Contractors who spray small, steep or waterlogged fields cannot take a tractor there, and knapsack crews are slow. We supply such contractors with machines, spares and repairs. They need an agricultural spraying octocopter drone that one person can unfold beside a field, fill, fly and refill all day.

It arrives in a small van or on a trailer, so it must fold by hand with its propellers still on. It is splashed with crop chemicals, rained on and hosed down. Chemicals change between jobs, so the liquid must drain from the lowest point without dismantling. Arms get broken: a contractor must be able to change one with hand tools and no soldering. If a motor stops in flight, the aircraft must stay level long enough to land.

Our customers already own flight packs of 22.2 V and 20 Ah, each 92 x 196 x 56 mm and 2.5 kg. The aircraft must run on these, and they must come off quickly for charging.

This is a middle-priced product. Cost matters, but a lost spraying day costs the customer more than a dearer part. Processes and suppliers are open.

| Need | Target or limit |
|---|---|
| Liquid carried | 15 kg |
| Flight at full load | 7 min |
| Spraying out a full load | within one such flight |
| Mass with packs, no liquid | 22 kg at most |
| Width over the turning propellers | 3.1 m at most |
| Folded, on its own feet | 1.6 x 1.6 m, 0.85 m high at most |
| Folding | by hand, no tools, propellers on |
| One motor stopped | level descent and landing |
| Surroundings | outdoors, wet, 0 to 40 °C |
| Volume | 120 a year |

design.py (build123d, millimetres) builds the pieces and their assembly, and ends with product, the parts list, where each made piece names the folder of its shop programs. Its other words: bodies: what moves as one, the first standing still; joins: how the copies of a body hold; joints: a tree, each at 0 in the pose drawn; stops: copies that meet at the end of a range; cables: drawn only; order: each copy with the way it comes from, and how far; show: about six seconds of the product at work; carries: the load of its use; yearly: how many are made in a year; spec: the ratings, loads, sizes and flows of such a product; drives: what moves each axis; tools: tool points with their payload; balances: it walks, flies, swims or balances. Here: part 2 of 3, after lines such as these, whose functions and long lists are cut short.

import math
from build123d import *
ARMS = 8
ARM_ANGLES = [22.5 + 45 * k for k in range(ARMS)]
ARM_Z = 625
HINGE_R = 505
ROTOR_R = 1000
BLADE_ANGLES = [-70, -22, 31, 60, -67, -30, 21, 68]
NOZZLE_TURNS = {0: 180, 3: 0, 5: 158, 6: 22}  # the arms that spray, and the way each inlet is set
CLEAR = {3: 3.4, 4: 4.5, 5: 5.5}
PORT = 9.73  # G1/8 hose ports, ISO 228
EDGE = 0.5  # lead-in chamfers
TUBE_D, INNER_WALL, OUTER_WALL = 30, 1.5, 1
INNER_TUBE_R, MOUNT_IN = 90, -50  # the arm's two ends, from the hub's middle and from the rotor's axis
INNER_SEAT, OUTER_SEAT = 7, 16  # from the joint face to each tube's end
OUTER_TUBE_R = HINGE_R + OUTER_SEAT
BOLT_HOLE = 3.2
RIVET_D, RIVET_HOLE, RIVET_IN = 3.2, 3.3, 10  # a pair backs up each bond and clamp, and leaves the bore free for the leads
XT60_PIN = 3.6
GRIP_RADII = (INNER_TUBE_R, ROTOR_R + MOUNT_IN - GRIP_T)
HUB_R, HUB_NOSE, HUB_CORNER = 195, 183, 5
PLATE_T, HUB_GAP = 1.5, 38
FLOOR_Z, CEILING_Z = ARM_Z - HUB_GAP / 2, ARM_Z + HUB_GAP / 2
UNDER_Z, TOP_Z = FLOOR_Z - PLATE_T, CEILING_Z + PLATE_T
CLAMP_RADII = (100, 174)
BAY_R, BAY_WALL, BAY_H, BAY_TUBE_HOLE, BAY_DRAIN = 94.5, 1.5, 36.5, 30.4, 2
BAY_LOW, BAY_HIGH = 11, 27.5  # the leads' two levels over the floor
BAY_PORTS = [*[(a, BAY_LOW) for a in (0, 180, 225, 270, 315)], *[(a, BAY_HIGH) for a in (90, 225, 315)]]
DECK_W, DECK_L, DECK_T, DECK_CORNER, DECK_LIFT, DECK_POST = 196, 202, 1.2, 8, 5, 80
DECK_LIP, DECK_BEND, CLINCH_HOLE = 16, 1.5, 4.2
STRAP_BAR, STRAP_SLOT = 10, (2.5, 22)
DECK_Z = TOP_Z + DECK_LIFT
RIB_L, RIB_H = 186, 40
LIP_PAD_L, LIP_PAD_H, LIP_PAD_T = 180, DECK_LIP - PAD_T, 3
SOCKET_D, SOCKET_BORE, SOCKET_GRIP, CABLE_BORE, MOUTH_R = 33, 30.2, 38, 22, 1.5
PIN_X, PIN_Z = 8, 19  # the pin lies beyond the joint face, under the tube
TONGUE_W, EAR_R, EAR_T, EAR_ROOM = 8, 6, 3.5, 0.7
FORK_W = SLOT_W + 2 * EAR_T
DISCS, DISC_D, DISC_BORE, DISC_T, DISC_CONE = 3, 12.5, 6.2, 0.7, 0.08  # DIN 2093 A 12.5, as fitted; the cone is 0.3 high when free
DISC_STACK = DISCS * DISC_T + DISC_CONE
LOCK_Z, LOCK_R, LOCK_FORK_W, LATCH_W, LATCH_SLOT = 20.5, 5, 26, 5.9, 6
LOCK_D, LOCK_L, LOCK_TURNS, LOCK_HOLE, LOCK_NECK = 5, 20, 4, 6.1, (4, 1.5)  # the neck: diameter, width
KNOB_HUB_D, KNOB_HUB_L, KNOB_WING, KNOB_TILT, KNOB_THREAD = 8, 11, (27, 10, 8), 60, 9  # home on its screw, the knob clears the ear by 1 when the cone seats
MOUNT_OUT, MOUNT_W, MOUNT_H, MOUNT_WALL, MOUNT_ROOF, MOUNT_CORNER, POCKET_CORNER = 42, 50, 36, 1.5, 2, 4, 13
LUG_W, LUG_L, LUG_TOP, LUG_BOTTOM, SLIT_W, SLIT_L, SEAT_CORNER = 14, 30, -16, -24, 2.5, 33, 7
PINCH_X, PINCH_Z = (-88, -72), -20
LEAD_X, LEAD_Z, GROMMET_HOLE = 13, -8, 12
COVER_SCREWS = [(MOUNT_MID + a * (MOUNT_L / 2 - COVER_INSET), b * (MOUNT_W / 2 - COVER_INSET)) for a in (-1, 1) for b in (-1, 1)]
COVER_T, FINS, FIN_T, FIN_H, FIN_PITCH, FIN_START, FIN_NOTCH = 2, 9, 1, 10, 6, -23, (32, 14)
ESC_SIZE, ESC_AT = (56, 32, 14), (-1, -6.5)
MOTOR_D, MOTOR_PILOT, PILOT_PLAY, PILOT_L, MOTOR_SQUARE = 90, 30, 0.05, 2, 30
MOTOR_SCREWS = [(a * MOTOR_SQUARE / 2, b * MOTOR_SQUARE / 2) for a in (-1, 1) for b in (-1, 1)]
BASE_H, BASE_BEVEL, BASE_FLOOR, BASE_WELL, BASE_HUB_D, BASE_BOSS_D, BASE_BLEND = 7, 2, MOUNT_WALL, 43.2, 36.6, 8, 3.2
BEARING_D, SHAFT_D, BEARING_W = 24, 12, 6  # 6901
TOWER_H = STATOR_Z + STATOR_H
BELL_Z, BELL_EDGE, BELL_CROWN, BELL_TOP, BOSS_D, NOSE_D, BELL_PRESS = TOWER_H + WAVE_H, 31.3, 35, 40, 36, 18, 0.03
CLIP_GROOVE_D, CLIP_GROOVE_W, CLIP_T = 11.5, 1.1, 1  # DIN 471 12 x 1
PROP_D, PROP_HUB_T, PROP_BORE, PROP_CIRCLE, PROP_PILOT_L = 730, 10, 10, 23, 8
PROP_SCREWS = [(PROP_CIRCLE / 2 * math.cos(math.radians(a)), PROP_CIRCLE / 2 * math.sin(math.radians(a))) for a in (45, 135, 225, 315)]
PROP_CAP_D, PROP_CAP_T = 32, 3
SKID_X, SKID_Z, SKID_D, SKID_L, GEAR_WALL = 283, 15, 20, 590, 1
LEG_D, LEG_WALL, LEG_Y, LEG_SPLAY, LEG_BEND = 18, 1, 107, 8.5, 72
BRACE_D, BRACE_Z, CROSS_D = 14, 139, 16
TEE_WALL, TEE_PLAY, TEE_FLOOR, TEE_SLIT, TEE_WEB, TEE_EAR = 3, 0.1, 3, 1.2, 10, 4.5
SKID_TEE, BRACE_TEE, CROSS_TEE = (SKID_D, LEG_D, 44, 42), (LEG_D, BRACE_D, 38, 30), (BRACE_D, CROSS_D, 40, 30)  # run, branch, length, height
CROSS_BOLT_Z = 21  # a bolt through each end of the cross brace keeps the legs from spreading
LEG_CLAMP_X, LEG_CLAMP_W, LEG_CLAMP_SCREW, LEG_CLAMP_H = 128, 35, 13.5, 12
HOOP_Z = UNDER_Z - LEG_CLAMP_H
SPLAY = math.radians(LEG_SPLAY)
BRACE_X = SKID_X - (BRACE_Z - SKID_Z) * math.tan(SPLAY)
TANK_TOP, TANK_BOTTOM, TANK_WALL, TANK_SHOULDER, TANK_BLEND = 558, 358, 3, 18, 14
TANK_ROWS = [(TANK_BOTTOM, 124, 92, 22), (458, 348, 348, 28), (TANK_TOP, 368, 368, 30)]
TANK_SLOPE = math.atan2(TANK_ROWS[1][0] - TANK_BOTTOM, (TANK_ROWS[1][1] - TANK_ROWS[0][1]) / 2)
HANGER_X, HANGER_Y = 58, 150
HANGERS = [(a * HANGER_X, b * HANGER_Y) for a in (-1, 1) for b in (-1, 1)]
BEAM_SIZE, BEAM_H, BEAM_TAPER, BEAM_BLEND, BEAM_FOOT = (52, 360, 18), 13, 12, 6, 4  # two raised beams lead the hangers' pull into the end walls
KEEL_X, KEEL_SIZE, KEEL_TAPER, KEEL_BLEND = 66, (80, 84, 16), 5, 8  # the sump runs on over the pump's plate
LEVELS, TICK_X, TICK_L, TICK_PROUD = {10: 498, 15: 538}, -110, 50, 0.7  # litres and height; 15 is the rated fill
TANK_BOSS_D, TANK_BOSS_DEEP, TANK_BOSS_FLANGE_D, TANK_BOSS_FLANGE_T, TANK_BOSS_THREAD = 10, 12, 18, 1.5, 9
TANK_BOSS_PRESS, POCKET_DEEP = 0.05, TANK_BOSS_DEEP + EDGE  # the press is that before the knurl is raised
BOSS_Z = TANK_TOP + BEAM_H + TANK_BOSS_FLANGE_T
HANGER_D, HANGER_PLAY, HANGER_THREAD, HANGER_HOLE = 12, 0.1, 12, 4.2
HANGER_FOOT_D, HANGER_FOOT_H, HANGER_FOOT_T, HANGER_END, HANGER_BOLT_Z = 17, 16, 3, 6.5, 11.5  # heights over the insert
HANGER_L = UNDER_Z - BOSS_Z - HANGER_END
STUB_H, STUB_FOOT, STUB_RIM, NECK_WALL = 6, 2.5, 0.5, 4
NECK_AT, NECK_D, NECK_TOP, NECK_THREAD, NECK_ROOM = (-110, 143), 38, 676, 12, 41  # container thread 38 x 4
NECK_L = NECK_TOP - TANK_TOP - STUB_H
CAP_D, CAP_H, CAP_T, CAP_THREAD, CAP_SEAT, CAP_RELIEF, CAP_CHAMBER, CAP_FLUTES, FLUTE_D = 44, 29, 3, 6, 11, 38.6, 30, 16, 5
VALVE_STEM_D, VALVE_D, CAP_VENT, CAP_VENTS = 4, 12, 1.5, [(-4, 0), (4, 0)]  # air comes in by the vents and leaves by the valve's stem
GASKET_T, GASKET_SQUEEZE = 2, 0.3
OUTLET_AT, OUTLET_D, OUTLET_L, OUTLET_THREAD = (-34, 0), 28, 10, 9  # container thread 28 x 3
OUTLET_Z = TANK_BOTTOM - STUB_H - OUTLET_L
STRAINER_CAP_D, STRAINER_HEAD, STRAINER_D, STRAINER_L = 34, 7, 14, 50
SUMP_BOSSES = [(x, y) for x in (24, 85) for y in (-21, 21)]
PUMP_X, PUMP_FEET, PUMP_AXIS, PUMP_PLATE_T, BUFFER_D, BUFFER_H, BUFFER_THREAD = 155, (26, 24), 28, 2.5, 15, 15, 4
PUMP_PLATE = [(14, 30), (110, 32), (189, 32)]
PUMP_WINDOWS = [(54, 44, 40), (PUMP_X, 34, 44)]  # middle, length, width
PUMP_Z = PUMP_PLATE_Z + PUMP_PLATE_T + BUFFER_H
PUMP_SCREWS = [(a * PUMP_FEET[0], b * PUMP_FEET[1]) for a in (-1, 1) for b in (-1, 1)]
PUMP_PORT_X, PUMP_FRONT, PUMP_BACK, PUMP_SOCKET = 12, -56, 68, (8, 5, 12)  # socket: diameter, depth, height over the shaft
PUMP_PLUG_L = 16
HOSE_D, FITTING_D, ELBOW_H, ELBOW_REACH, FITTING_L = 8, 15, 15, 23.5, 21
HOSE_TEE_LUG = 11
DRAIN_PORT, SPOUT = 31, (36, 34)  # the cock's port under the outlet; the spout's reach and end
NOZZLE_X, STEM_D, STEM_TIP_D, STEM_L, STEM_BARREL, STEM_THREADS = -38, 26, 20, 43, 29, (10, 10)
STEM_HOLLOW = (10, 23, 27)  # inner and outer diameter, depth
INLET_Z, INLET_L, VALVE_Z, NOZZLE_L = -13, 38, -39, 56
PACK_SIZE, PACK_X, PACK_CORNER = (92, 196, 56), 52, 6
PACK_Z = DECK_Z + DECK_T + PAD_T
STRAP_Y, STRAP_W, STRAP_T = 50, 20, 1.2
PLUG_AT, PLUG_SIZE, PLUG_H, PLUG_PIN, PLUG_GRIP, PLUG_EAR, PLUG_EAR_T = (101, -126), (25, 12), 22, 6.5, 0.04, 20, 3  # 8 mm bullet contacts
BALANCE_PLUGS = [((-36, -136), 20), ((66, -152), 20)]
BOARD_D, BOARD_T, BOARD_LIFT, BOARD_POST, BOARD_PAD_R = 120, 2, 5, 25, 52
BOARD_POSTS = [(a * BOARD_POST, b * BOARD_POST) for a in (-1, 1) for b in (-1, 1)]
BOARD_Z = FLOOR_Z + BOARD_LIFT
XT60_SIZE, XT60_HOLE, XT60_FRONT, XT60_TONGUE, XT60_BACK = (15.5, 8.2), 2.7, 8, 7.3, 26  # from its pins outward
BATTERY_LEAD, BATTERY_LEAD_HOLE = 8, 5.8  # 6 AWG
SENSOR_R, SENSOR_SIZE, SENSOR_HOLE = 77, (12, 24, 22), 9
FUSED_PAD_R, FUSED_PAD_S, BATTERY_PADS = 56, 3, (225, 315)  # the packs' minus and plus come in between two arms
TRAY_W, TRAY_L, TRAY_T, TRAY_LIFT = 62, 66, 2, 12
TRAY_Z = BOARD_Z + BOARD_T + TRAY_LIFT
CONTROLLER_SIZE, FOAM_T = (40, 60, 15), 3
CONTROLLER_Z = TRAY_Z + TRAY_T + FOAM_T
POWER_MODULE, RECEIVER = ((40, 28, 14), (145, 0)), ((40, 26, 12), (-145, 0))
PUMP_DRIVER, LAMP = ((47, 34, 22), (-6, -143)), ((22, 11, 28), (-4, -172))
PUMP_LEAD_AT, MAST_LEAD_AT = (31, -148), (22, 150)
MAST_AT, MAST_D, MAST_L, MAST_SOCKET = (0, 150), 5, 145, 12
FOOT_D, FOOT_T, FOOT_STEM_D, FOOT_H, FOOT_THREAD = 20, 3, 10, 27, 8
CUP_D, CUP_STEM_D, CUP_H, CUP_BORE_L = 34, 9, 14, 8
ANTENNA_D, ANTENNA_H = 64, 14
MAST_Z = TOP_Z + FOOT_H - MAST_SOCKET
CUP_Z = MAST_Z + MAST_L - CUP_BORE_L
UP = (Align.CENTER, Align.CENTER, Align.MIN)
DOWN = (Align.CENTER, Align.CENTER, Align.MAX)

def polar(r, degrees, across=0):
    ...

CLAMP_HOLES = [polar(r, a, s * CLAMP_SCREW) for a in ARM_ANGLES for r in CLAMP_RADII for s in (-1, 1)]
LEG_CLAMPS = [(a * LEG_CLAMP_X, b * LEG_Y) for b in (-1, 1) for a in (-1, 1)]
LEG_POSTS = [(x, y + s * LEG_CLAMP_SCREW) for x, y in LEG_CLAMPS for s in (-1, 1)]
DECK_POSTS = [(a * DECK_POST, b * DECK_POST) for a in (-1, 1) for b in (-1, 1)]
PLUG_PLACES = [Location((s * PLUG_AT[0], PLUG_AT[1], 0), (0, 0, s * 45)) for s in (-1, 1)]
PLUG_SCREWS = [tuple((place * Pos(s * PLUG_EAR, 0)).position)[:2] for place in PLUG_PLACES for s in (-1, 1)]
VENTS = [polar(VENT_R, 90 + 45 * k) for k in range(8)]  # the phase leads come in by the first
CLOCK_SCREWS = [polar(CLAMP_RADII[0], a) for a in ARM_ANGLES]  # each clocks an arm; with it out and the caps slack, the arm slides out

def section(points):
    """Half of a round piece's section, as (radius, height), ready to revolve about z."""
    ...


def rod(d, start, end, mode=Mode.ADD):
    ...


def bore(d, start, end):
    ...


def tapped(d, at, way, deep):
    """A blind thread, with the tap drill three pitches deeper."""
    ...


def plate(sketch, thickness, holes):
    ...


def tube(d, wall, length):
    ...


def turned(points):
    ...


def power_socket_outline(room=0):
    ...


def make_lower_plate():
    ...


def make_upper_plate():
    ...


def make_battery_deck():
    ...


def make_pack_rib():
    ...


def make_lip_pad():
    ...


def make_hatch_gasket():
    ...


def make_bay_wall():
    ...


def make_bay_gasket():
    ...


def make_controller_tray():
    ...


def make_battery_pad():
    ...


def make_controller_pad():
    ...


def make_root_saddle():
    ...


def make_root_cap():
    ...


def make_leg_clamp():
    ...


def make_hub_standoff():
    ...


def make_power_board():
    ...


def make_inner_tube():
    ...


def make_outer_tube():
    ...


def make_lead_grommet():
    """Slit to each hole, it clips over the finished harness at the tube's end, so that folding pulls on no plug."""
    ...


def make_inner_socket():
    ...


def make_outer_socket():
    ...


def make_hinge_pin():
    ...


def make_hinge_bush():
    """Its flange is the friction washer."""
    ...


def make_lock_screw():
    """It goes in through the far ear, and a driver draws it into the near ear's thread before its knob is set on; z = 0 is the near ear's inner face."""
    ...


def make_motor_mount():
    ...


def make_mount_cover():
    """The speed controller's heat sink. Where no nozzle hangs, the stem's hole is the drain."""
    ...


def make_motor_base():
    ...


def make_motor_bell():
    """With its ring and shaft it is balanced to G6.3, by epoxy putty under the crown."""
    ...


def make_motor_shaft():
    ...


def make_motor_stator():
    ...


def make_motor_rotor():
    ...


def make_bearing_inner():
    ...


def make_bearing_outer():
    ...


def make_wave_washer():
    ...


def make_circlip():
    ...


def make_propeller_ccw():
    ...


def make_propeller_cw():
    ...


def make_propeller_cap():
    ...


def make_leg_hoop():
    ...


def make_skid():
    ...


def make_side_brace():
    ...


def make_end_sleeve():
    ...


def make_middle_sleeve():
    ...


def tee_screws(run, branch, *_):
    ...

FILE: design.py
def tee(run, branch, length, height):
    """A slit tee: the run lies along y, the branch along +z, and two screws draw both shut."""
    (_, z), (y, _) = tee_screws(run, branch)
    with BuildPart() as fitting:
        rod(run + 2 * TEE_WALL, (0, -length / 2, 0), (0, length / 2, 0))
        chamfer(fitting.edges().filter_by(GeomType.CIRCLE), 1)
        rod(branch + 2 * TEE_WALL, (0, 0, 0), (0, 0, height))
        with BuildSketch(Plane.YZ) as web:
            Polygon((-y - 3.5, 0), (y + 3.5, 0), (y + 3.5, z + 3.5), (branch / 2, height - 2), (-branch / 2, height - 2), (-y - 3.5, z + 3.5), align=None)
            fillet(web.vertices().group_by(Axis.Y)[1], 3)
        extrude(amount=TEE_WEB / 2, both=True)
        bore(run + TEE_PLAY, (0, -length, 0), (0, length, 0))
        bore(branch + TEE_PLAY, (0, 0, run / 2 + TEE_FLOOR), (0, 0, height))
        with Locations((0, 0, height)):
            Cone(branch / 2, branch / 2 + 0.8, 0.8, align=DOWN, mode=Mode.SUBTRACT)
        Box(TEE_SLIT, 2 * length, 2 * height, align=UP, mode=Mode.SUBTRACT)
        for s in (-1, 1):
            bore(CLEAR[3], (-TEE_WEB, s * y, z), (TEE_WEB, s * y, z))
    return fitting.part


def make_skid_tee():
    return tee(*SKID_TEE)


def make_brace_tee():
    return tee(*BRACE_TEE)


def make_cross_tee():
    with BuildPart() as fitting:
        add(tee(*CROSS_TEE))
        bore(CLEAR[3], (-CROSS_D, 0, CROSS_BOLT_Z), (CROSS_D, 0, CROSS_BOLT_Z))
    return fitting.part


def make_skid_plug():
    rib, core = SKID_D / 2 - GEAR_WALL + 0.2, SKID_D / 2 - GEAR_WALL - 1.2
    ribs = [p for z in (-9.5, -7, -4.5, -2) for p in ((core, z), (rib, z), (rib, z + 0.9), (core, z + 0.9))]
    return turned([(0, 0), (core - 1.2, 0), (core - 1.2, -11), (core, -11), *ribs, (core, 0), (SKID_D / 2, 0), (SKID_D / 2, 2), (SKID_D / 2 - 1, 3), (0, 3)])


# ---------------------------------------------------------------- tank and spray line

# Inserts and stubs stand on the tank's skin, with their z out of it.
TANK_BOSSES = [*[Pos(x, y, TANK_TOP + BEAM_H) for x, y in HANGERS], *[Location((x, y, TANK_BOTTOM), (180, 0, 0)) for x, y in SUMP_BOSSES]]
STUBS = [(Pos(*NECK_AT, TANK_TOP), NECK_D), (Location((*OUTLET_AT, TANK_BOTTOM), (180, 0, 0)), OUTLET_D)]


def mound(size, height, taper, blend, inset):
    """A tapered block with a rounded top, or with an inset the room inside it."""
    back = inset / math.cos(math.radians(taper))
    with BuildPart(mode=Mode.PRIVATE) as block:
        with BuildSketch():
            RectangleRounded(size[0] - 2 * back, size[1] - 2 * back, size[2] - back)
        extrude(amount=height - inset, taper=taper)
        fillet(block.edges().group_by(Axis.Z)[-1], blend - inset)
    return block.part


def stub(d, inset):
    """It is moulded shut, and then bored open."""
    r, top, foot = d / 2 - inset, STUB_H - inset, STUB_FOOT + 0.6 * inset
    rim = [(r, top)] if inset else [(r, top - STUB_RIM), (r - STUB_RIM, top)]
    with BuildPart(mode=Mode.PRIVATE) as spout:
        revolve(section([(0, -TANK_WALL - 1), (r + foot, -TANK_WALL - 1), (r + foot, -inset), (r, foot - inset), *rim, (0, top)]), Axis.Z)
    return spout.part


def is_beam_foot(edge, inset):
    middle = edge @ 0.5
    return abs(middle.Z - TANK_TOP + inset) < 1e-3 and abs(middle.Y) < 1 and abs(abs(middle.X) - HANGER_X) < BEAM_SIZE[0] / 2


def tank_form(inset=0):
    """The tank's outside, or with an inset the room inside it."""
    (z0, w0, l0, r0), (z1, w1, l1, r1), (z2, w2, l2, r2) = TANK_ROWS
    lean = math.tan(TANK_SLOPE / 2) * inset
    rows = [(z0 + inset, w0 - 2 * lean, l0 - 2 * lean, r0 - lean), (z1 + inset / 2, w1 - 2 * inset, l1 - 2 * inset, r1 - inset), (z2 - inset, w2 - 2 * inset, l2 - 2 * inset, r2 - inset)]
    with BuildPart() as form:
        for z, width, length, corner in rows:
            with BuildSketch(Plane.XY.offset(z)):
                RectangleRounded(width, length, corner)
        loft(ruled=True)
        for (z, *_), radius in zip(rows, (TANK_BLEND, TANK_BLEND, TANK_SHOULDER)):
            fillet(form.edges().filter_by(lambda e: abs((e @ 0).Z - z) + abs((e @ 1).Z - z) < 1e-3), radius - inset)
        with Locations(*[(s * HANGER_X, 0, z2 - TANK_SHOULDER) for s in (-1, 1)]):
            add(mound(BEAM_SIZE, TANK_SHOULDER + BEAM_H, BEAM_TAPER, BEAM_BLEND, inset))
        fillet([e for e in form.edges() if is_beam_foot(e, inset)], BEAM_FOOT + inset)
        rise = (KEEL_X + KEEL_SIZE[0] / 2 - w0 / 2) * math.tan(TANK_SLOPE) + TANK_BLEND
        with Locations(Location((KEEL_X, 0, z0 + rise), (180, 0, 0))):
            add(mound([size + 2 * rise * math.tan(math.radians(KEEL_TAPER)) for size in KEEL_SIZE[:2]] + [KEEL_SIZE[2]], rise, KEEL_TAPER, KEEL_BLEND, inset))
        for place, d in STUBS:
            with Locations(place):
                add(stub(d, inset))
    return form.part


def tank_wall_y(z):
    (_, (z1, _, l1, _), (z2, _, l2, _)) = TANK_ROWS
    return (l1 + (l2 - l1) * (z - z1) / (z2 - z1)) / 2


def tank_outside():
    """As it leaves the mould, with its level marks and pockets."""
    with BuildPart() as outside:
        add(tank_form())
        for z in LEVELS.values():
            with Locations((TICK_X, tank_wall_y(z) + TICK_PROUD, z)):
                # The upper mark ends where the wall turns into the roof
                Box(TICK_L, 2 * TICK_PROUD, min(12, TANK_TOP - TANK_SHOULDER - z), align=(Align.CENTER, Align.MAX, Align.MIN))
        with Locations(*TANK_BOSSES):
            Cylinder((TANK_BOSS_D - TANK_BOSS_PRESS) / 2, POCKET_DEEP, align=DOWN, mode=Mode.SUBTRACT)
    return outside.part


def tank_room():
    with BuildPart() as room:
        add(tank_form(TANK_WALL))
        with BuildPart(mode=Mode.PRIVATE) as skin:
            Cylinder(TANK_BOSS_D / 2 + TANK_WALL, POCKET_DEEP + TANK_WALL, align=DOWN)
            fillet(skin.edges().sort_by(Axis.Z)[0], TANK_WALL + EDGE)
        with Locations(*TANK_BOSSES):
            add(skin.part, mode=Mode.SUBTRACT)
    return room.part


def make_tank():
    with BuildPart() as tank:
        add(tank_outside())
        add(tank_room(), mode=Mode.SUBTRACT)
        for place, d in STUBS:
            with Locations(place):
                Cylinder(d / 2 - NECK_WALL, STUB_H, align=UP, mode=Mode.SUBTRACT)
    return tank.part


def neck_mouth(d, length):
    """The chamfers that lead the cap on and the hose in."""
    return [(d / 2 - EDGE, length), (d / 2, length - EDGE)], [(d / 2 - NECK_WALL + 1, length), (d / 2 - NECK_WALL, length - 1)]


def neck(d, length):
    outside, inside = neck_mouth(d, length)
    return turned([(d / 2 - NECK_WALL, 0), (d / 2, 0), *outside[::-1], *inside])


def make_filler_neck():
    return neck(NECK_D, NECK_L)


def make_tank_outlet():
    return neck(OUTLET_D, OUTLET_L)


CAP_DEEP = CAP_H - CAP_T
CAP_SKIN = [(CAP_D / 2 - EDGE, 0), (CAP_D / 2, EDGE), (CAP_D / 2, CAP_H - 2), (CAP_D / 2 - 2, CAP_H)]
FLUTE_R = CAP_D / 2 + FLUTE_D / 2 - 1


def make_filler_cap():
    """Two turns take it off; the chamber over the gasket keeps splashes from the vent."""
    inside = [(VALVE_STEM_D / 2, CAP_H), (VALVE_STEM_D / 2, CAP_DEEP), (CAP_CHAMBER / 2, CAP_DEEP), (CAP_CHAMBER / 2, CAP_SEAT), (CAP_RELIEF / 2, CAP_SEAT),
              (CAP_RELIEF / 2, CAP_THREAD), (NECK_D / 2, CAP_THREAD), (NECK_D / 2, 0)]
    with BuildPart() as cap:
        revolve(section([*CAP_SKIN, *inside]), Axis.Z)
        with PolarLocations(FLUTE_R, CAP_FLUTES):
            Cylinder(FLUTE_D / 2, CAP_H, align=UP, mode=Mode.SUBTRACT)
        for x, y in CAP_VENTS:
            bore(CAP_VENT, (x, y, CAP_DEEP), (x, y, CAP_H))
    return cap.part


def make_vent_valve():
    """An umbrella lets air in, and a duckbill in its stem lets it out."""
    r = VALVE_STEM_D / 2
    return turned([(r - 1, -1.2), (r + 1, -1.2), (VALVE_D / 2, -0.4), (VALVE_D / 2, 0), (r, 0), (r, CAP_T), (r + 0.35, CAP_T), (0.6, CAP_T + 2.4), (0, CAP_T + 2.4),
                   (0, CAP_T + 2), (r - 1, CAP_T)])


def make_cap_gasket():
    return tube(NECK_D, (NECK_D - CAP_CHAMBER) / 2, GASKET_T)


def make_strainer():
    """A cap on the tank's outlet, so that it comes off for cleaning."""
    with BuildPart() as strainer:
        with Locations((0, 0, -STRAINER_HEAD)):
            Cylinder(STRAINER_CAP_D / 2, STRAINER_HEAD + OUTLET_THREAD, align=UP)
            with PolarLocations(STRAINER_CAP_D / 2, 8):  # grip
                Box(2, 2.5, STRAINER_HEAD + OUTLET_THREAD, align=UP)
        bore(OUTLET_D, (0, 0, 0), (0, 0, OUTLET_THREAD))
        Cylinder(STRAINER_D / 2, STRAINER_L, align=UP)
        bore(PORT, (0, 0, -STRAINER_HEAD), (0, 0, STRAINER_L - 2))
        with Locations((0, 0, 2)):
            with PolarLocations(STRAINER_D / 2 - 1, 6):  # windows for the mesh
                Box(4, 3.5, STRAINER_L - 6, align=UP, mode=Mode.SUBTRACT)
    return strainer.part


HANGER_SKIN = [((HANGER_D - HANGER_PLAY) / 2 - 1, 0), ((HANGER_D - HANGER_PLAY) / 2, 1), ((HANGER_D - HANGER_PLAY) / 2, HANGER_L)]


def make_tank_hanger():
    """It stays on the hub; with the four cross screws out, the tank drops off its posts."""
    z = HANGER_BOLT_Z - HANGER_END
    with BuildPart() as hanger:
        revolve(section([(0, 0), *HANGER_SKIN, (0, HANGER_L)]), Axis.Z)
        tapped(5, (0, 0, HANGER_L), (0, 0, -1), HANGER_THREAD)
        bore(4, (0, -HANGER_D, z), (0, HANGER_D, z))
    return hanger.part


HANGER_FOOT_BORE = [(HANGER_D / 2 + EDGE, HANGER_FOOT_H), (HANGER_D / 2, HANGER_FOOT_H - EDGE), (HANGER_D / 2, HANGER_FOOT_T), (CLEAR[5] / 2, HANGER_FOOT_T)]


def make_hanger_foot():
    with BuildPart() as foot:
        revolve(section([(CLEAR[5] / 2, 0), (HANGER_FOOT_D / 2, 0), (HANGER_FOOT_D / 2, HANGER_FOOT_H), *HANGER_FOOT_BORE]), Axis.Z)
        bore(HANGER_HOLE, (0, -HANGER_FOOT_D, HANGER_BOLT_Z), (0, HANGER_FOOT_D, HANGER_BOLT_Z))
    return foot.part


TANK_BOSS_SKIN = [(TANK_BOSS_D / 2 - 1, -TANK_BOSS_DEEP), (TANK_BOSS_D / 2, 1.5 - TANK_BOSS_DEEP), (TANK_BOSS_D / 2, 0), (TANK_BOSS_FLANGE_D / 2, 0),
                  (TANK_BOSS_FLANGE_D / 2, TANK_BOSS_FLANGE_T)]


def make_tank_boss():
    """A diamond-knurled insert, pressed hot into a blind pocket: the melt fills the knurl, and nothing leaks past a screw."""
    with BuildPart() as boss:
        revolve(section([(0, -TANK_BOSS_DEEP), *TANK_BOSS_SKIN, (0, TANK_BOSS_FLANGE_T)]), Axis.Z)
        tapped(5, (0, 0, TANK_BOSS_FLANGE_T), (0, 0, -1), TANK_BOSS_THREAD)
    return boss.part


def pump_plate_outline():
    with BuildSketch() as outline:
        Polygon(*[(x, -y) for x, y in PUMP_PLATE], *PUMP_PLATE[::-1], align=None)
        fillet(outline.vertices(), HUB_CORNER)
        for x, length, width in PUMP_WINDOWS:
            with Locations((x, 0)):
                RectangleRounded(length, width, HUB_CORNER, mode=Mode.SUBTRACT)
    return outline.sketch


def make_pump_plate():
    return plate(pump_plate_outline(), PUMP_PLATE_T, {CLEAR[5]: SUMP_BOSSES, CLEAR[4]: [(PUMP_X + x, y) for x, y in PUMP_SCREWS]})


def make_pump_buffer():
    with BuildPart() as buffer:
        Cylinder(BUFFER_D / 2, BUFFER_H, align=UP)
        bore(4, (0, 0, 0), (0, 0, BUFFER_THREAD))
        bore(4, (0, 0, BUFFER_H), (0, 0, BUFFER_H - BUFFER_THREAD))
    return buffer.part


def make_pump_body():
    z = PUMP_AXIS
    with BuildPart() as pump:
        with BuildSketch():
            RectangleRounded(2 * PUMP_FEET[0] + 10, 2 * PUMP_FEET[1] + 10, 5)
        extrude(amount=2.5)
        Box(24, 44, z - 10, align=UP)
        rod(40, (0, PUMP_FRONT, z), (0, 4, z))  # motor
        rod(44, (0, 4, z), (0, 32, z))  # crank case
        rod(50, (0, 32, z), (0, 52, z))  # valve head
        for s in (-1, 1):
            rod(FITTING_D, (s * PUMP_PORT_X, 52, z), (s * PUMP_PORT_X, PUMP_BACK, z))
            bore(HOSE_D, (s * PUMP_PORT_X, 52, z), (s * PUMP_PORT_X, PUMP_BACK, z))
            bore(6, (s * PUMP_PORT_X, 38, z), (s * PUMP_PORT_X, 52, z))
        bore(34, (0, 36, z), (0, 40, z))  # the room before the diaphragm
        bore(27, (0, PUMP_FRONT + 6, z), (0, 0, z))
        bore(5.06, (0, PUMP_FRONT, z), (0, 12, z))
        bore(22, (0, 12, z), (0, 24.1, z))
        for x, y in PUMP_SCREWS:
            bore(CLEAR[4], (x, y, 0), (x, y, 2.5))
        d, deep, over = PUMP_SOCKET
        bore(d, (0, PUMP_FRONT, z + over), (0, PUMP_FRONT + deep, z + over))
    return pump.part


def make_pump_plug():
    d, deep, _ = PUMP_SOCKET
    pin = (d + PLUG_GRIP) / 2
    return turned([(0, 0.5 - deep), (pin, 0.5 - deep), (pin, 0), (5, 0), (5, PUMP_PLUG_L - 6), (3, PUMP_PLUG_L), (0, PUMP_PLUG_L)])


def make_pump_rotor():
    z = PUMP_AXIS
    with BuildPart() as rotor:
        rod(5, (0, PUMP_FRONT + 2, z), (0, 24, z))
        rod(26, (0, PUMP_FRONT + 8, z), (0, -2, z))
        rod(16, (1.5, 14, z), (1.5, 22, z))  # eccentric
    return rotor.part


def fitting_stud(flats):
    with BuildPart() as stud:
        with BuildSketch():
            RegularPolygon(flats / 2, 6, major_radius=False)
        extrude(amount=5)
        Cylinder(PORT / 2, 6, align=DOWN)
    return stud.part


def make_hose_elbow():
    with BuildPart() as elbow:
        add(fitting_stud(13))
        rod(FITTING_D - 1, (0, 0, 5), (0, 0, ELBOW_H + 7))
        rod(FITTING_D, (0, 0, ELBOW_H), (ELBOW_REACH - 2.5, 0, ELBOW_H))
        rod(12, (0, 0, ELBOW_H), (ELBOW_REACH, 0, ELBOW_H))
        bore(5.6, (0, 0, -6), (0, 0, ELBOW_H + 3.5))
        bore(5, (0, 0, ELBOW_H), (5, 0, ELBOW_H))
        bore(HOSE_D, (5, 0, ELBOW_H), (ELBOW_REACH, 0, ELBOW_H))
    return elbow.part


def make_drain_tee():
    """The elbow under the tank, with a port below for the drain cock."""
    with BuildPart() as fitting:
        add(make_hose_elbow())
        rod(FITTING_D - 1, (0, 0, ELBOW_H + 7), (0, 0, DRAIN_PORT))
        bore(5.6, (0, 0, ELBOW_H), (0, 0, DRAIN_PORT))
        bore(PORT, (0, 0, DRAIN_PORT), (0, 0, DRAIN_PORT - 8))
    return fitting.part


def make_drain_cock():
    """Drawn shut; its spout lets the liquid fall beside the cross brace."""
    reach, end = SPOUT
    with BuildPart() as cock:
        add(fitting_stud(13))
        rod(16, (0, 0, 5), (0, 0, 26))
        rod(9, (0, 0, 20), (-reach, 0, 20))
        rod(10, (-reach, 0, 14), (-reach, 0, end))
        rod(6, (0, 0, 13), (0, -13, 13))
        with Locations((12, -13, 13)):  # lever
            Box(32, 3, 8)
        bore(5.6, (0, 0, -6), (0, 0, 9))
        bore(5.6, (-3, 0, 20), (-reach, 0, 20))
        bore(6, (-reach, 0, 17), (-reach, 0, end))
    return cock.part


def make_hose_fitting():
    with BuildPart() as fitting:
        add(fitting_stud(14))
        rod(FITTING_D - 1.2, (0, 0, 5), (0, 0, FITTING_L - 2.5))
        rod(11, (0, 0, 5), (0, 0, FITTING_L))
        bore(5.6, (0, 0, -6), (0, 0, 4))
        bore(HOSE_D, (0, 0, 4), (0, 0, FITTING_L))
    return fitting.part


def make_hose_tee():
    with BuildPart() as fitting:
        rod(FITTING_D, (0, 2.5 - ELBOW_REACH, 0), (0, ELBOW_REACH - 2.5, 0))
        rod(FITTING_D - 0.4, (0, 0, 0), (ELBOW_REACH - 2.5, 0, 0))
        rod(9, (-HOSE_TEE_LUG, 0, -FITTING_D / 2), (-HOSE_TEE_LUG, 0, FITTING_D / 2))
        for end in ((0, -ELBOW_REACH, 0), (0, ELBOW_REACH, 0), (ELBOW_REACH, 0, 0)):
            rod(12, Vector(end) * 0.5, end)
            bore(HOSE_D, Vector(end) * 0.25, end)
        bore(6, (0, -8, 0), (0, 8, 0))
        bore(5.6, (0, 0, 0), (8, 0, 0))
        bore(BOLT_HOLE, (-HOSE_TEE_LUG, 0, -FITTING_D), (-HOSE_TEE_LUG, 0, FITTING_D))
    return fitting.part


HOSE_DROP = (TUBE_D + HOSE_D) / 2


def make_hose_tie():
    def loop(grow):
        with BuildSketch(Plane.YZ) as band:
            big, small = TUBE_D / 2 + grow, HOSE_D / 2 + grow
            lean = -math.degrees(math.asin((big - small) / HOSE_DROP))
            (y0, z0), (y1, z1) = polar(big, lean), polar(small, lean)
            with BuildLine():
                ThreePointArc((y0, z0), (0, big), (-y0, z0))
                Line((-y0, z0), (-y1, z1 - HOSE_DROP))
                ThreePointArc((-y1, z1 - HOSE_DROP), (0, -HOSE_DROP - small), (y1, z1 - HOSE_DROP))
                Line((y1, z1 - HOSE_DROP), (y0, z0))
            make_face()
        return band.sketch

    with BuildPart() as tie:
        extrude(loop(1), amount=1.8, both=True)
        with Locations((0, 9, -HOSE_DROP + 1)):
            Box(6, 6, 5)
        extrude(loop(0), amount=4, both=True, mode=Mode.SUBTRACT)
    return tie.part


STEM_SKIN = [(STEM_TIP_D / 2 - EDGE, -STEM_L), (STEM_TIP_D / 2, EDGE - STEM_L), (STEM_TIP_D / 2, -STEM_BARREL - 4), (STEM_D / 2, -STEM_BARREL), (STEM_D / 2, 0)]


def make_nozzle_stem():
    with BuildPart() as stem:
        revolve(section([(0, -STEM_L), *STEM_SKIN, (0, 0)]), Axis.Z)
        add(tube(STEM_HOLLOW[1], (STEM_HOLLOW[1] - STEM_HOLLOW[0]) / 2, STEM_HOLLOW[2]), rotation=(180, 0, 0), mode=Mode.SUBTRACT)
        tapped(5, (0, 0, 0), (0, 0, -1), STEM_THREADS[0])
        tapped(10, (0, 0, -STEM_L), (0, 0, 1), STEM_THREADS[1])
    return stem.part


BAYONET = (4, (-11, 0, -NOZZLE_L - 4), (11, 0, -NOZZLE_L - 4))  # the two lugs that the cap hangs on


def make_nozzle_body():
    with BuildPart() as body:
        rod(10, (0, 0, 0), (0, 0, 8))
        rod(20, (0, 0, 0), (0, 0, -NOZZLE_L))
        rod(16, (0, 0, -NOZZLE_L), (0, 0, -NOZZLE_L - 8))
        rod(*BAYONET)
        rod(14, (0, 0, INLET_Z), (INLET_L, 0, INLET_Z))
        rod(17, (0, 0, VALVE_Z), (26, 0, VALVE_Z))
        with BuildSketch(Plane.YZ.offset(24)):  # cap of the anti-drip valve
            with Locations((0, VALVE_Z)):
                Circle(11.5)
                with PolarLocations(11.5, 8):
                    Rectangle(3, 3)
        extrude(amount=14)
        rod(16, (38, 0, VALVE_Z), (46, 0, VALVE_Z))
        bore(PORT, (INLET_L, 0, INLET_Z), (INLET_L - 8, 0, INLET_Z))
        bore(6, (INLET_L, 0, INLET_Z), (0, 0, INLET_Z))
        bore(7, (0, 0, INLET_Z + 4), (0, 0, -NOZZLE_L - 8))
        bore(6, (0, 0, VALVE_Z), (22, 0, VALVE_Z))
    return body.part


def make_nozzle_cap():
    z = -NOZZLE_L
    with BuildPart() as cap:
        revolve(section([(8, z), (13, z), (13, z - 11), (9, z - 17), (5, z - 17), (5, z - 10), (8, z - 10)]), Axis.Z)
        with Locations((0, 0, z)):
            with PolarLocations(13.5, 4, start_angle=45):  # finger wings
                Box(6, 4, 10, align=DOWN)
        bore(*BAYONET)
    return cap.part


def make_nozzle_tip():
    z = -NOZZLE_L
    with BuildPart() as tip:
        revolve(section([(3, z - 8), (8, z - 8), (8, z - 10), (5, z - 10), (5, z - 19), (4, z - 20), (0.6, z - 20), (0.6, z - 17), (3, z - 15)]), Axis.Z)
        with Locations((0, 0, z - 20)):  # the cut that spreads the fan
            Box(12, 1.6, 3, mode=Mode.SUBTRACT)
    return tip.part


# ---------------------------------------------------------------- packs, mast and avionics

def case(size, corner=3, edge=1):
    with BuildPart() as unit:
        with BuildSketch():
            RectangleRounded(*size[:2], corner)
        extrude(amount=size[2])
        chamfer(unit.faces().sort_by(Axis.Z)[-1].edges(), edge)
    return unit.part


def make_battery_pack():
    with BuildPart() as pack:
        Box(*PACK_SIZE, align=UP)
        fillet(pack.edges(), PACK_CORNER)
    return pack.part


def make_battery_strap():
    """It goes round the deck's edges, up through its slots and across under the packs."""
    half, top, slot = PACK_X + PACK_SIZE[0] / 2, PACK_Z + PACK_SIZE[2] - DECK_Z, DECK_W / 2 - STRAP_BAR
    with BuildPart() as strap:
        for grow, mode in ((STRAP_T, Mode.ADD), (0, Mode.SUBTRACT)):
            side = [(slot - grow, DECK_T + STRAP_T - grow), (slot - grow, -grow), (half + grow, -grow), (half + grow, top + grow)]
            with BuildSketch(Plane.XZ) as loop:
                Polygon(*side, *[(-x, z) for x, z in side[::-1]], align=None)
                fillet(loop.vertices().group_by(Axis.Y)[-1], PACK_CORNER + grow)
            extrude(amount=STRAP_W / 2, both=True, mode=mode)
    return strap.part


def make_current_sensor():
    with BuildPart() as sensor:
        add(case(SENSOR_SIZE))
        bore(SENSOR_HOLE, (-SENSOR_SIZE[0], 0, BAY_LOW), (SENSOR_SIZE[0], 0, BAY_LOW))
    return sensor.part


def make_power_socket():
    w, t = PLUG_SIZE
    with BuildPart() as body:
        with BuildSketch():
            RectangleRounded(w + 4, t + 4, 3)
        extrude(amount=PLUG_H)
        with BuildSketch():
            RectangleRounded(w, t, 2)
        extrude(amount=-8)
        extrude(power_socket_outline(), amount=PLUG_EAR_T)
        with BuildSketch(Plane.XY.offset(PLUG_H)):
            RectangleRounded(w, t, 2)
        extrude(amount=-11, mode=Mode.SUBTRACT)
        for s in (-1, 1):
            bore(BOLT_HOLE, (s * PLUG_EAR, 0, 0), (s * PLUG_EAR, 0, PLUG_EAR_T))
            rod(BATTERY_LEAD, (s * PLUG_PIN, 0, -8), (s * PLUG_PIN, 0, -20))  # solder cups
    return body.part


def make_power_plug():
    w, t = PLUG_SIZE
    with BuildPart() as body:
        with BuildSketch():
            RectangleRounded(w + PLUG_GRIP, t + PLUG_GRIP, 2)
        extrude(amount=-10.5)
        with BuildSketch():
            RectangleRounded(w + 3, t + 3, 3)
        extrude(amount=PLUG_H - 2)
        with Locations(*[(0, s * (t + 3) / 2, z) for s in (-1, 1) for z in (4, 8, 12)]):  # grip
            Box(14, 1.2, 1.5, mode=Mode.SUBTRACT)
    return body.part


def xt60_outline(inset):
    """Two cut corners key the plug."""
    w, h = XT60_SIZE
    with BuildSketch(Plane.YZ.offset(XT60_FRONT)) as outline:
        with Locations((0, h / 2)):
            Rectangle(w - 2 * inset, h - 2 * inset)
        chamfer(outline.vertices().group_by(Axis.X)[0], 2.4 - 0.6 * inset)
    return outline.sketch


def make_arm_socket():
    with BuildPart() as body:
        extrude(xt60_outline(0), amount=-XT60_FRONT - 2)
        extrude(xt60_outline(1), amount=XT60_TONGUE)
        for s in (-1, 1):
            rod(XT60_HOLE - 0.1, (0, s * XT60_PIN, 0), (0, s * XT60_PIN, -BOARD_T - 1.2))
    return body.part


def make_arm_plug():
    with BuildPart() as body:
        extrude(xt60_outline(0), amount=XT60_BACK - XT60_FRONT)
        extrude(xt60_outline(1 + PLUG_GRIP / 2), amount=XT60_TONGUE + 0.3, mode=Mode.SUBTRACT)
    return body.part


def make_balance_plug():
    with BuildPart() as body:
        Box(20, 16, 6, align=UP)
        with Locations((0, -8, 1.5)):
            with GridLocations(2.5, 0, 7, 1):
                Box(1.4, 6, 3, align=UP, mode=Mode.SUBTRACT)
    return body.part


FOOT_SKIN = [(FOOT_STEM_D / 2 - 1, FOOT_H), (FOOT_STEM_D / 2, FOOT_H - 1), (FOOT_STEM_D / 2, FOOT_T + 3), (FOOT_STEM_D / 2 + 3, FOOT_T), (FOOT_D / 2, FOOT_T), (FOOT_D / 2, 0)]
MAST_HOLE = MAST_D + 0.1


def make_mast_foot():
    with BuildPart() as foot:
        revolve(section([(0, 0), *FOOT_SKIN[::-1], (0, FOOT_H)]), Axis.Z)
        bore(MAST_HOLE, (0, 0, FOOT_H), (0, 0, FOOT_H - MAST_SOCKET))
        tapped(4, (0, 0, 0), (0, 0, 1), FOOT_THREAD)
    return foot.part


def make_mast():
    with BuildPart() as mast:
        Cylinder(MAST_D / 2, MAST_L, align=UP)
    return mast.part


CUP_SKIN = [(CUP_STEM_D / 2 - EDGE, 0), (CUP_STEM_D / 2, EDGE), (CUP_STEM_D / 2, 7), (CUP_D / 2, CUP_H - 2), (CUP_D / 2, CUP_H)]


def make_antenna_cup():
    with BuildPart() as cup:
        revolve(section([(0, 0), *CUP_SKIN, (0, CUP_H)]), Axis.Z)
        bore(MAST_HOLE, (0, 0, 0), (0, 0, CUP_BORE_L))
    return cup.part


def make_antenna():
    with BuildPart() as disc:
        Cylinder(ANTENNA_D / 2, ANTENNA_H, align=UP)
        fillet(disc.edges().sort_by(Axis.Z)[-1], 9)
        chamfer(disc.edges().sort_by(Axis.Z)[0], 2)
    return disc.part


# ---------------------------------------------------------------- standard parts

def make_screw(kind, d, length):
    with BuildPart() as screw:
        Cylinder(d / 2, length, align=DOWN)
        if kind == "ISO4762":
            head, top, key = {3: 5.5, 4: 7}[d], d, {3: 2.5, 4: 3}[d]
            revolve(section([(0, 0), (head / 2, 0), (head / 2, 0.9 * d), (head / 2 - 0.1 * d, d), (0, d)]), Axis.Z)
        else:
            head, top, key = 1.9 * d, 0.55 * d, {3: 2, 4: 2.5, 5: 3}[d]
            with BuildSketch(Plane.XZ):
                with BuildLine():
                    Polyline((0.42 * d, top), (0, top), (0, 0), (head / 2, 0), (head / 2, 0.08 * d))
                    RadiusArc((head / 2, 0.08 * d), (0.42 * d, top), -1.1 * d)
                make_face()
            revolve(axis=Axis.Z)
        with BuildSketch(Plane.XY.offset(top)):
            RegularPolygon(key / 2, 6, major_radius=False)
        extrude(amount=-0.38 * d, mode=Mode.SUBTRACT)
    return screw.part


def make_locknut(d):
    flats, hexagon, height = {3: (5.5, 2.4, 4), 5: (8, 4.7, 6.2)}[d]
    with BuildPart() as nut:
        with BuildSketch():
            RegularPolygon(flats / 2, 6, major_radius=False)
        extrude(amount=hexagon)
        Cylinder(0.47 * flats, height, align=UP)
        Hole(d / 2)
    return nut.part


def make_clinch_nut():
    return turned([(1.5, -0.9), (CLINCH_HOLE / 2, -0.9), (CLINCH_HOLE / 2, 0), (3.15, 0), (3.15, 1.5), (1.5, 1.5)])


def make_rivet(wall):
    """A blind rivet as set in a socket and its tube, with what stays of its mandrel."""
    r, grip = RIVET_D / 2, (SOCKET_D - TUBE_D) / 2 + wall
    return turned([(0, -grip - 4), (r - 0.4, -grip - 4), (r + 0.1, -grip - 3), (2.3, -grip - 1.3), (2.1, -grip - 0.25), (r, -grip - 0.1), (r, 0), (3.2, 0), (3.2, 0.4), (2.1, 1),
                   (1, 1.2), (1, 0.4), (0, 0.4)])


def make_disc_spring():
    return turned([(DISC_BORE / 2, 0), (DISC_D / 2, DISC_CONE), (DISC_D / 2, DISC_CONE + DISC_T), (DISC_BORE / 2, DISC_T)])


def make_lock_knob():
    with BuildPart() as knob:
        Cylinder(KNOB_HUB_D / 2, KNOB_HUB_L, align=UP)
        with BuildSketch(Plane.XY.offset(KNOB_HUB_L)):
            SlotOverall(*KNOB_WING[:2])
        extrude(amount=KNOB_WING[2])
        fillet(knob.faces().sort_by(Axis.Z)[-1].edges(), 2)
        bore(LOCK_D, (0, 0, 0), (0, 0, KNOB_THREAD))
    return knob.part

def make_grommet(panel, lip=8):
    """With a smaller lip behind, it is the quick-fit kind that is pushed in from one side."""
    inner, groove, outer, flange = 4, GROMMET_HOLE / 2, 8, 2

    def half(rim):
        return [(groove, 0), (rim - 0.5, 0), (rim, 0.6), (rim, flange - 0.7), (rim - 0.7, flange), (inner, flange)]

    return turned([*half(outer)[::-1], *[(r, -panel - z) for r, z in half(lip)]])


# ---------------------------------------------------------------- places

def facing(at, z, x=None):
    return Location(Plane(origin=at, z_dir=z, x_dir=x))


def below(x, y, z):
    return facing((x, y, z), (0, 0, -1), (1, 0, 0))


EACH = range(ARMS)
SIDES = (-1, 1)
SPRAYING = list(NOZZLE_TURNS)
ARM = [Location((0, 0, ARM_Z), (0, 0, a)) for a in ARM_ANGLES]
HINGE = [arm * Pos(HINGE_R, 0, 0) for arm in ARM]
TIP = [arm * Pos(ROTOR_R, 0, 0) for arm in ARM]
MOTOR = [tip * Pos(0, 0, MOUNT_H / 2) for tip in TIP]
ROTOR = [Location(MOTOR[k].position, (0, 0, BLADE_ANGLES[k])) for k in EACH]
STEM = {k: TIP[k] * Pos(NOZZLE_X, 0, -MOUNT_H / 2 - COVER_T) for k in SPRAYING}
NOZZLE = {k: Location(STEM[k].position - Vector(0, 0, STEM_L), (0, 0, NOZZLE_TURNS[k])) for k in SPRAYING}
INLET = {k: NOZZLE[k] * facing((INLET_L, 0, INLET_Z), (1, 0, 0), (0, 0, 1)) for k in SPRAYING}
STRAIGHT, ELBOWED = SPRAYING[:2], SPRAYING[2:]
LEGS = [(a, b) for b in SIDES for a in SIDES]
LEG_WAY = {a: Vector(-a * math.sin(SPLAY), 0, math.cos(SPLAY)) for a in SIDES}
SKID_TEES = [facing((a * SKID_X, b * LEG_Y, SKID_Z), LEG_WAY[a], LEG_WAY[a].cross(Vector(0, -a, 0))) for a, b in LEGS]
BRACE_TEES = [facing((a * BRACE_X, b * LEG_Y, BRACE_Z), (0, -b, 0), LEG_WAY[a].cross(Vector(0, -a, 0))) for a, b in LEGS]
CROSS_TEES = [facing((a * BRACE_X, 0, BRACE_Z), (-a, 0, 0), (0, 0, 1)) for a in SIDES]
TEES = [*[(p, SKID_TEE) for p in SKID_TEES], *[(p, BRACE_TEE) for p in BRACE_TEES], *[(p, CROSS_TEE) for p in CROSS_TEES]]
TEE_BOLTS = [place * facing((TEE_WEB / 2, y, z), (1, 0, 0)) for place, size in TEES for y, z in tee_screws(*size)]
CROSS_BOLTS = [place * facing((CROSS_D / 2 + TEE_WALL, 0, CROSS_BOLT_Z), (1, 0, 0)) for place in CROSS_TEES]
PINS = [hinge * facing((PIN_X, 0, -PIN_Z), (0, 1, 0), (1, 0, 0)) for hinge in HINGE]
LOCKS = [hinge * facing((0, LATCH_SLOT / 2, LOCK_Z), (0, 1, 0), (1, 0, 0)) for hinge in HINGE]
INNER_RIVETS, OUTER_RIVETS = [[arm * facing((r, s * SOCKET_D / 2, 0), (0, s, 0)) for arm in ARM for r in radii for s in SIDES]
                              for radii in ([HINGE_R - INNER_SEAT - RIVET_IN], [OUTER_TUBE_R + RIVET_IN, ROTOR_R + MOUNT_IN - RIVET_IN])]
HANGER_BOLTS = [facing((x, y + math.copysign(HANGER_FOOT_D / 2, y), BOSS_Z + HANGER_BOLT_Z), (0, y, 0)) for x, y in HANGERS]
PORTS = [facing((*polar(BAY_R, a), FLOOR_Z + z), (*polar(1, a), 0)) for a, z in BAY_PORTS]
SENSOR = Location((*polar(SENSOR_R, BATTERY_PADS[1]), FLOOR_Z), (0, 0, BATTERY_PADS[1]))
PUMP = Pos(PUMP_X, 0, PUMP_Z)
PUMP_PLUG = PUMP * facing((0, PUMP_FRONT, PUMP_AXIS + PUMP_SOCKET[2]), (0, -1, 0))
ARM_SOCKETS = [arm * Pos(BOARD_PAD_R, 0, BOARD_Z + BOARD_T - ARM_Z) for arm in ARM]
OUTLET_TEE = facing((*OUTLET_AT, OUTLET_Z - STRAINER_HEAD), (0, 0, -1), (0, 1, 0))
HOSE_TEE_Z = UNDER_Z - FITTING_D / 2
CAP_Z = NECK_TOP + GASKET_T - GASKET_SQUEEZE - CAP_SEAT

# A screw that ends in a tapped hole is set with thread lock; the others have locknuts.
SCREWS = {
    "Saddle screw": ("ISO7380", 4, 8), "Cap screw": ("ISO7380", 4, 30), "Clock screw": ("ISO7380", 3, 8), "Standoff screw": ("ISO7380", 3, 10), "Leg screw": ("ISO7380", 3, 35),
    "Deck screw": ("ISO7380", 3, 10), "Board screw": ("ISO7380", 3, 30), "Hanger screw": ("ISO7380", 5, 12), "Foot screw": ("ISO7380", 5, 10), "Mast screw": ("ISO7380", 4, 8),
    "Hanger bolt, thread lock": ("ISO4762", 4, 20), "Cross bolt": ("ISO4762", 3, 30), "Pinch screw": ("ISO4762", 3, 16), "Motor screw, thread lock": ("ISO4762", 4, 8),
    "Cover screw": ("ISO7380", 3, 8), "Propeller screw, thread lock": ("ISO7380", 3, 20), "Stem screw": ("ISO7380", 5, 10), "Tee screw": ("ISO4762", 3, 16),
    "Sump screw": ("ISO7380", 5, 10), "Pump screw": ("ISO7380", 4, 6), "Hose tee screw": ("ISO7380", 3, 25), "Power socket screw": ("ISO7380", 3, 10),
}

if __name__ == "__main__":
    screw = {name: make_screw(*size) for name, size in SCREWS.items()}
    nut3, nut5, clinch_nut = make_locknut(3), make_locknut(5), make_clinch_nut()
    saddle, root_cap, leg_clamp, standoff = make_root_saddle(), make_root_cap(), make_leg_clamp(), make_hub_standoff()
    inner_tube, outer_tube, inner_socket, outer_socket = make_inner_tube(), make_outer_tube(), make_inner_socket(), make_outer_socket()
    pin, bush, disc, lock, knob = make_hinge_pin(), make_hinge_bush(), make_disc_spring(), make_lock_screw(), make_lock_knob()
    inner_rivet, outer_rivet, mount, cover = make_rivet(INNER_WALL), make_rivet(OUTER_WALL), make_motor_mount(), make_mount_cover()
    base, bell, shaft, stator, ring = make_motor_base(), make_motor_bell(), make_motor_shaft(), make_motor_stator(), make_motor_rotor()
    inner_ring, outer_ring, wave, circlip = make_bearing_inner(), make_bearing_outer(), make_wave_washer(), make_circlip()
    ccw, cw, prop_cap, esc = make_propeller_ccw(), make_propeller_cw(), make_propeller_cap(), case(ESC_SIZE)
    hoop, skid, side_brace, end_sleeve, middle_sleeve = make_leg_hoop(), make_skid(), make_side_brace(), make_end_sleeve(), make_middle_sleeve()
    skid_tee, brace_tee, cross_tee, skid_plug = make_skid_tee(), make_brace_tee(), make_cross_tee(), make_skid_plug()
    boss, foot, arm_socket, arm_plug = make_tank_boss(), make_hanger_foot(), make_arm_socket(), make_arm_plug()
    hanger, buffer, elbow, fitting = make_tank_hanger(), make_pump_buffer(), make_hose_elbow(), make_hose_fitting()
    stem, nozzle, nozzle_cap, nozzle_tip, hose_tee, tie = make_nozzle_stem(), make_nozzle_body(), make_nozzle_cap(), make_nozzle_tip(), make_hose_tee(), make_hose_tie()
    pack, strap, power_socket, power_plug, balance = make_battery_pack(), make_battery_strap(), make_power_socket(), make_power_plug(), make_balance_plug()
    grommet, plate_grommet, lead_grommet, lip_pad = make_grommet(MOUNT_WALL), make_grommet(PLATE_T, lip=7), make_lead_grommet(), make_lip_pad()
    deck_spacer, board_spacer, tray_spacer = tube(6, 1.4, DECK_LIFT), tube(6, 1.5, BOARD_LIFT), tube(6, 1.4, TRAY_LIFT)
    bearings = [Pos(0, 0, -PILOT_L), Pos(0, 0, TOWER_H - BEARING_W)]
    assembly = Compound(children=[
        Pos(0, 0, UNDER_Z) * make_lower_plate(),  # Lower plate-1
        Pos(0, 0, CEILING_Z) * make_upper_plate(),  # Upper plate-1
        *[arm * facing((r, 0, 0), (1, 0, 0), (0, 1, 0)) * saddle for arm in ARM for r in CLAMP_RADII],  # Root saddle
        *[arm * facing((r, 0, 0), (1, 0, 0), (0, -1, 0)) * root_cap for arm in ARM for r in CLAMP_RADII],  # Root cap
        *[below(x, y, UNDER_Z) * screw["Clock screw"] for x, y in CLOCK_SCREWS],  # Clock screw
        *[below(x, y, UNDER_Z) * screw["Saddle screw"] for x, y in CLAMP_HOLES],  # Saddle screw
        *[Pos(x, y, TOP_Z) * screw["Cap screw"] for x, y in CLAMP_HOLES],  # Cap screw
        *[Pos(x, y, FLOOR_Z) * standoff for x, y in LEG_POSTS + PLUG_SCREWS],  # Hub standoff
        *[Pos(x, y, TOP_Z) * screw["Standoff screw"] for x, y in LEG_POSTS],  # Standoff screw
        *[below(x, y, UNDER_Z) * screw["Standoff screw"] for x, y in PLUG_SCREWS],  # Standoff screw
        Pos(0, 0, FLOOR_Z) * make_bay_wall(),  # Bay wall-1
        *[port * grommet for port in PORTS],  # Bay grommet
        Pos(0, 0, FLOOR_Z + BAY_H) * make_bay_gasket(),  # Bay gasket-1
        Pos(0, 0, TOP_Z) * make_hatch_gasket(),  # Hatch gasket-1
        *[below(x, y, CEILING_Z) * clinch_nut for x, y in DECK_POSTS],  # Deck nut
        *[Pos(x, y, TOP_Z) * deck_spacer for x, y in DECK_POSTS],  # Deck spacer
        Pos(0, 0, DECK_Z) * make_battery_deck(),  # Battery deck-1
        *[Pos(x, y, DECK_Z + DECK_T) * screw["Deck screw"] for x, y in DECK_POSTS],  # Deck screw
        Pos(0, 0, DECK_Z + DECK_T) * make_battery_pad(),  # Battery pad-1
        facing((PACK_SIZE[0] / 2 - PACK_X, 0, PACK_Z + RIB_H / 2), (1, 0, 0), (0, 1, 0)) * make_pack_rib(),  # Pack rib-1
        *[facing((0, s * DECK_L / 2, PACK_Z + LIP_PAD_H / 2), (0, -s, 0), (1, 0, 0)) * lip_pad for s in SIDES],  # Lip pad
        *[Pos(s * PACK_X, 0, PACK_Z) * pack for s in SIDES],  # Battery pack
        *[Pos(0, s * STRAP_Y, DECK_Z) * strap for s in SIDES],  # Battery strap
        *[place * Pos(0, 0, CEILING_Z) * power_socket for place in PLUG_PLACES],  # Power socket
        *[Pos(x, y, CEILING_Z + PLUG_EAR_T) * screw["Power socket screw"] for x, y in PLUG_SCREWS],  # Power socket screw
        *[place * Pos(0, 0, CEILING_Z + PLUG_H) * power_plug for place in PLUG_PLACES],  # Power plug
        *[Location((*at, TOP_Z), (0, 0, turn)) * balance for at, turn in BALANCE_PLUGS],  # Balance plug
        *[Pos(x, y, FLOOR_Z) * board_spacer for x, y in BOARD_POSTS],  # Board spacer
        Pos(0, 0, BOARD_Z) * make_power_board(),  # Power board-1
        *[place * arm_socket for place in ARM_SOCKETS],  # Arm socket
        *[place * arm_plug for place in ARM_SOCKETS],  # Arm plug
        *[Pos(x, y, BOARD_Z + BOARD_T) * tray_spacer for x, y in BOARD_POSTS],  # Tray spacer
        Pos(0, 0, TRAY_Z) * make_controller_tray(),  # Controller tray-1
        *[below(x, y, UNDER_Z) * screw["Board screw"] for x, y in BOARD_POSTS],  # Board screw
        *[Pos(x, y, TRAY_Z + TRAY_T) * nut3 for x, y in BOARD_POSTS],  # Board nut
        Pos(0, 0, TRAY_Z + TRAY_T) * make_controller_pad(),  # Controller pad-1
        Pos(0, 0, CONTROLLER_Z) * case(CONTROLLER_SIZE),  # Flight controller-1
        Pos(*POWER_MODULE[1], FLOOR_Z) * case(POWER_MODULE[0]),  # Power module-1
        SENSOR * make_current_sensor(),  # Current sensor-1
        Pos(*RECEIVER[1], FLOOR_Z) * case(RECEIVER[0]),  # Radio receiver-1
        Pos(*PUMP_DRIVER[1], FLOOR_Z) * case(PUMP_DRIVER[0]),  # Pump driver-1
        Pos(*LAMP[1], FLOOR_Z) * case(LAMP[0]),  # Status lamp-1
        Pos(*PUMP_LEAD_AT, FLOOR_Z) * plate_grommet,  # Plate grommet-1
        Pos(*MAST_LEAD_AT, TOP_Z) * plate_grommet,  # Plate grommet-2
        Pos(*MAST_AT, TOP_Z) * make_mast_foot(),  # Mast foot-1
        below(*MAST_AT, CEILING_Z) * screw["Mast screw"],  # Mast screw-1
        Pos(*MAST_AT, MAST_Z) * make_mast(),  # Mast-1
        Pos(*MAST_AT, CUP_Z) * make_antenna_cup(),  # Antenna cup-1
        Pos(*MAST_AT, CUP_Z + CUP_H) * make_antenna(),  # Satellite antenna-1
        *[arm * Pos(INNER_TUBE_R, 0, 0) * inner_tube for arm in ARM],  # Inner tube
        *[arm * Pos(OUTER_TUBE_R, 0, 0) * outer_tube for arm in ARM],  # Outer tube
        *[arm * facing((r, 0, 0), (1, 0, 0), (0, 1, 0)) * lead_grommet for arm in ARM for r in GRIP_RADII],  # Lead grommet
        *[hinge * facing((0, 0, 0), (1, 0, 0), (0, 1, 0)) * inner_socket for hinge in HINGE],  # Inner socket
        *[hinge * facing((0, 0, 0), (-1, 0, 0), (0, -1, 0)) * outer_socket for hinge in HINGE],  # Outer socket
        *[place * inner_rivet for place in INNER_RIVETS],  # Inner rivet
        *[place * outer_rivet for place in OUTER_RIVETS],  # Outer rivet
        *[hinge * facing((PIN_X, s * TONGUE_W / 2, -PIN_Z), (0, s, 0)) * bush for hinge in HINGE for s in SIDES],  # Hinge bush
        *[place * Pos(0, 0, FORK_W / 2 + i * DISC_T) * disc for place in PINS for i in range(DISCS)],  # Disc spring
        *[place * Pos(0, 0, FORK_W / 2 + DISC_STACK) * pin for place in PINS],  # Hinge pin
        *[place * below(0, 0, -FORK_W / 2) * nut5 for place in PINS],  # Hinge nut
        *[place * lock for place in LOCKS],  # Lock screw
        *[place * Location((0, 0, LOCK_L - KNOB_THREAD), (0, 0, -KNOB_TILT)) * knob for place in LOCKS],  # Lock knob
        *[tip * mount for tip in TIP],  # Motor mount
        *[tip * facing((x, LUG_W / 2, PINCH_Z), (0, 1, 0)) * screw["Pinch screw"] for tip in TIP for x in PINCH_X],  # Pinch screw
        *[tip * facing((LEAD_X, MOUNT_W / 2, LEAD_Z), (0, 1, 0)) * grommet for tip in TIP],  # Mount grommet
        *[tip * Pos(0, 0, -MOUNT_H / 2) * cover for tip in TIP],  # Mount cover
        *[tip * below(x, y, -MOUNT_H / 2 - COVER_T) * screw["Cover screw"] for tip in TIP for x, y in COVER_SCREWS],  # Cover screw
        *[tip * Pos(*ESC_AT, -MOUNT_H / 2) * esc for tip in TIP],  # Speed controller
        *[motor * base for motor in MOTOR],  # Motor base
        *[motor * below(x, y, -MOUNT_ROOF) * screw["Motor screw, thread lock"] for motor in MOTOR for x, y in MOTOR_SCREWS],  # Motor screw, thread lock
        *[motor * Pos(*VENTS[0], BASE_FLOOR) * grommet for motor in MOTOR],  # Motor grommet
        *[motor * stator for motor in MOTOR],  # Motor stator
        *[motor * at * outer_ring for motor in MOTOR for at in bearings],  # Bearing outer ring
        *[motor * at * inner_ring for motor in MOTOR for at in bearings],  # Bearing inner ring
        *[rotor * Pos(0, 0, TOWER_H) * wave for rotor in ROTOR],  # Wave washer
        *[rotor * Pos(0, 0, -PILOT_L - CLIP_T) * circlip for rotor in ROTOR],  # Circlip
        *[rotor * shaft for rotor in ROTOR],  # Motor shaft
        *[rotor * bell for rotor in ROTOR],  # Motor bell
        *[rotor * ring for rotor in ROTOR],  # Motor rotor
        *[rotor * Pos(0, 0, BELL_TOP) * cw for rotor in ROTOR[0::2]],  # Propeller CW
        *[rotor * Pos(0, 0, BELL_TOP) * ccw for rotor in ROTOR[1::2]],  # Propeller CCW
        *[rotor * Pos(0, 0, BELL_TOP + PROP_HUB_T) * prop_cap for rotor in ROTOR],  # Propeller cap
        *[rotor * Pos(x, y, BELL_TOP + PROP_HUB_T + PROP_CAP_T) * screw["Propeller screw, thread lock"] for rotor in ROTOR for x, y in PROP_SCREWS],  # Propeller screw, thread lock
        *[Pos(0, b * LEG_Y, 0) * hoop for b in SIDES],  # Leg hoop
        *[facing((x, y, HOOP_Z), (1, 0, 0), (0, s, 0)) * leg_clamp for x, y in LEG_CLAMPS for s in SIDES],  # Leg clamp
        *[below(x, y, HOOP_Z - LEG_CLAMP_H) * screw["Leg screw"] for x, y in LEG_POSTS],  # Leg screw
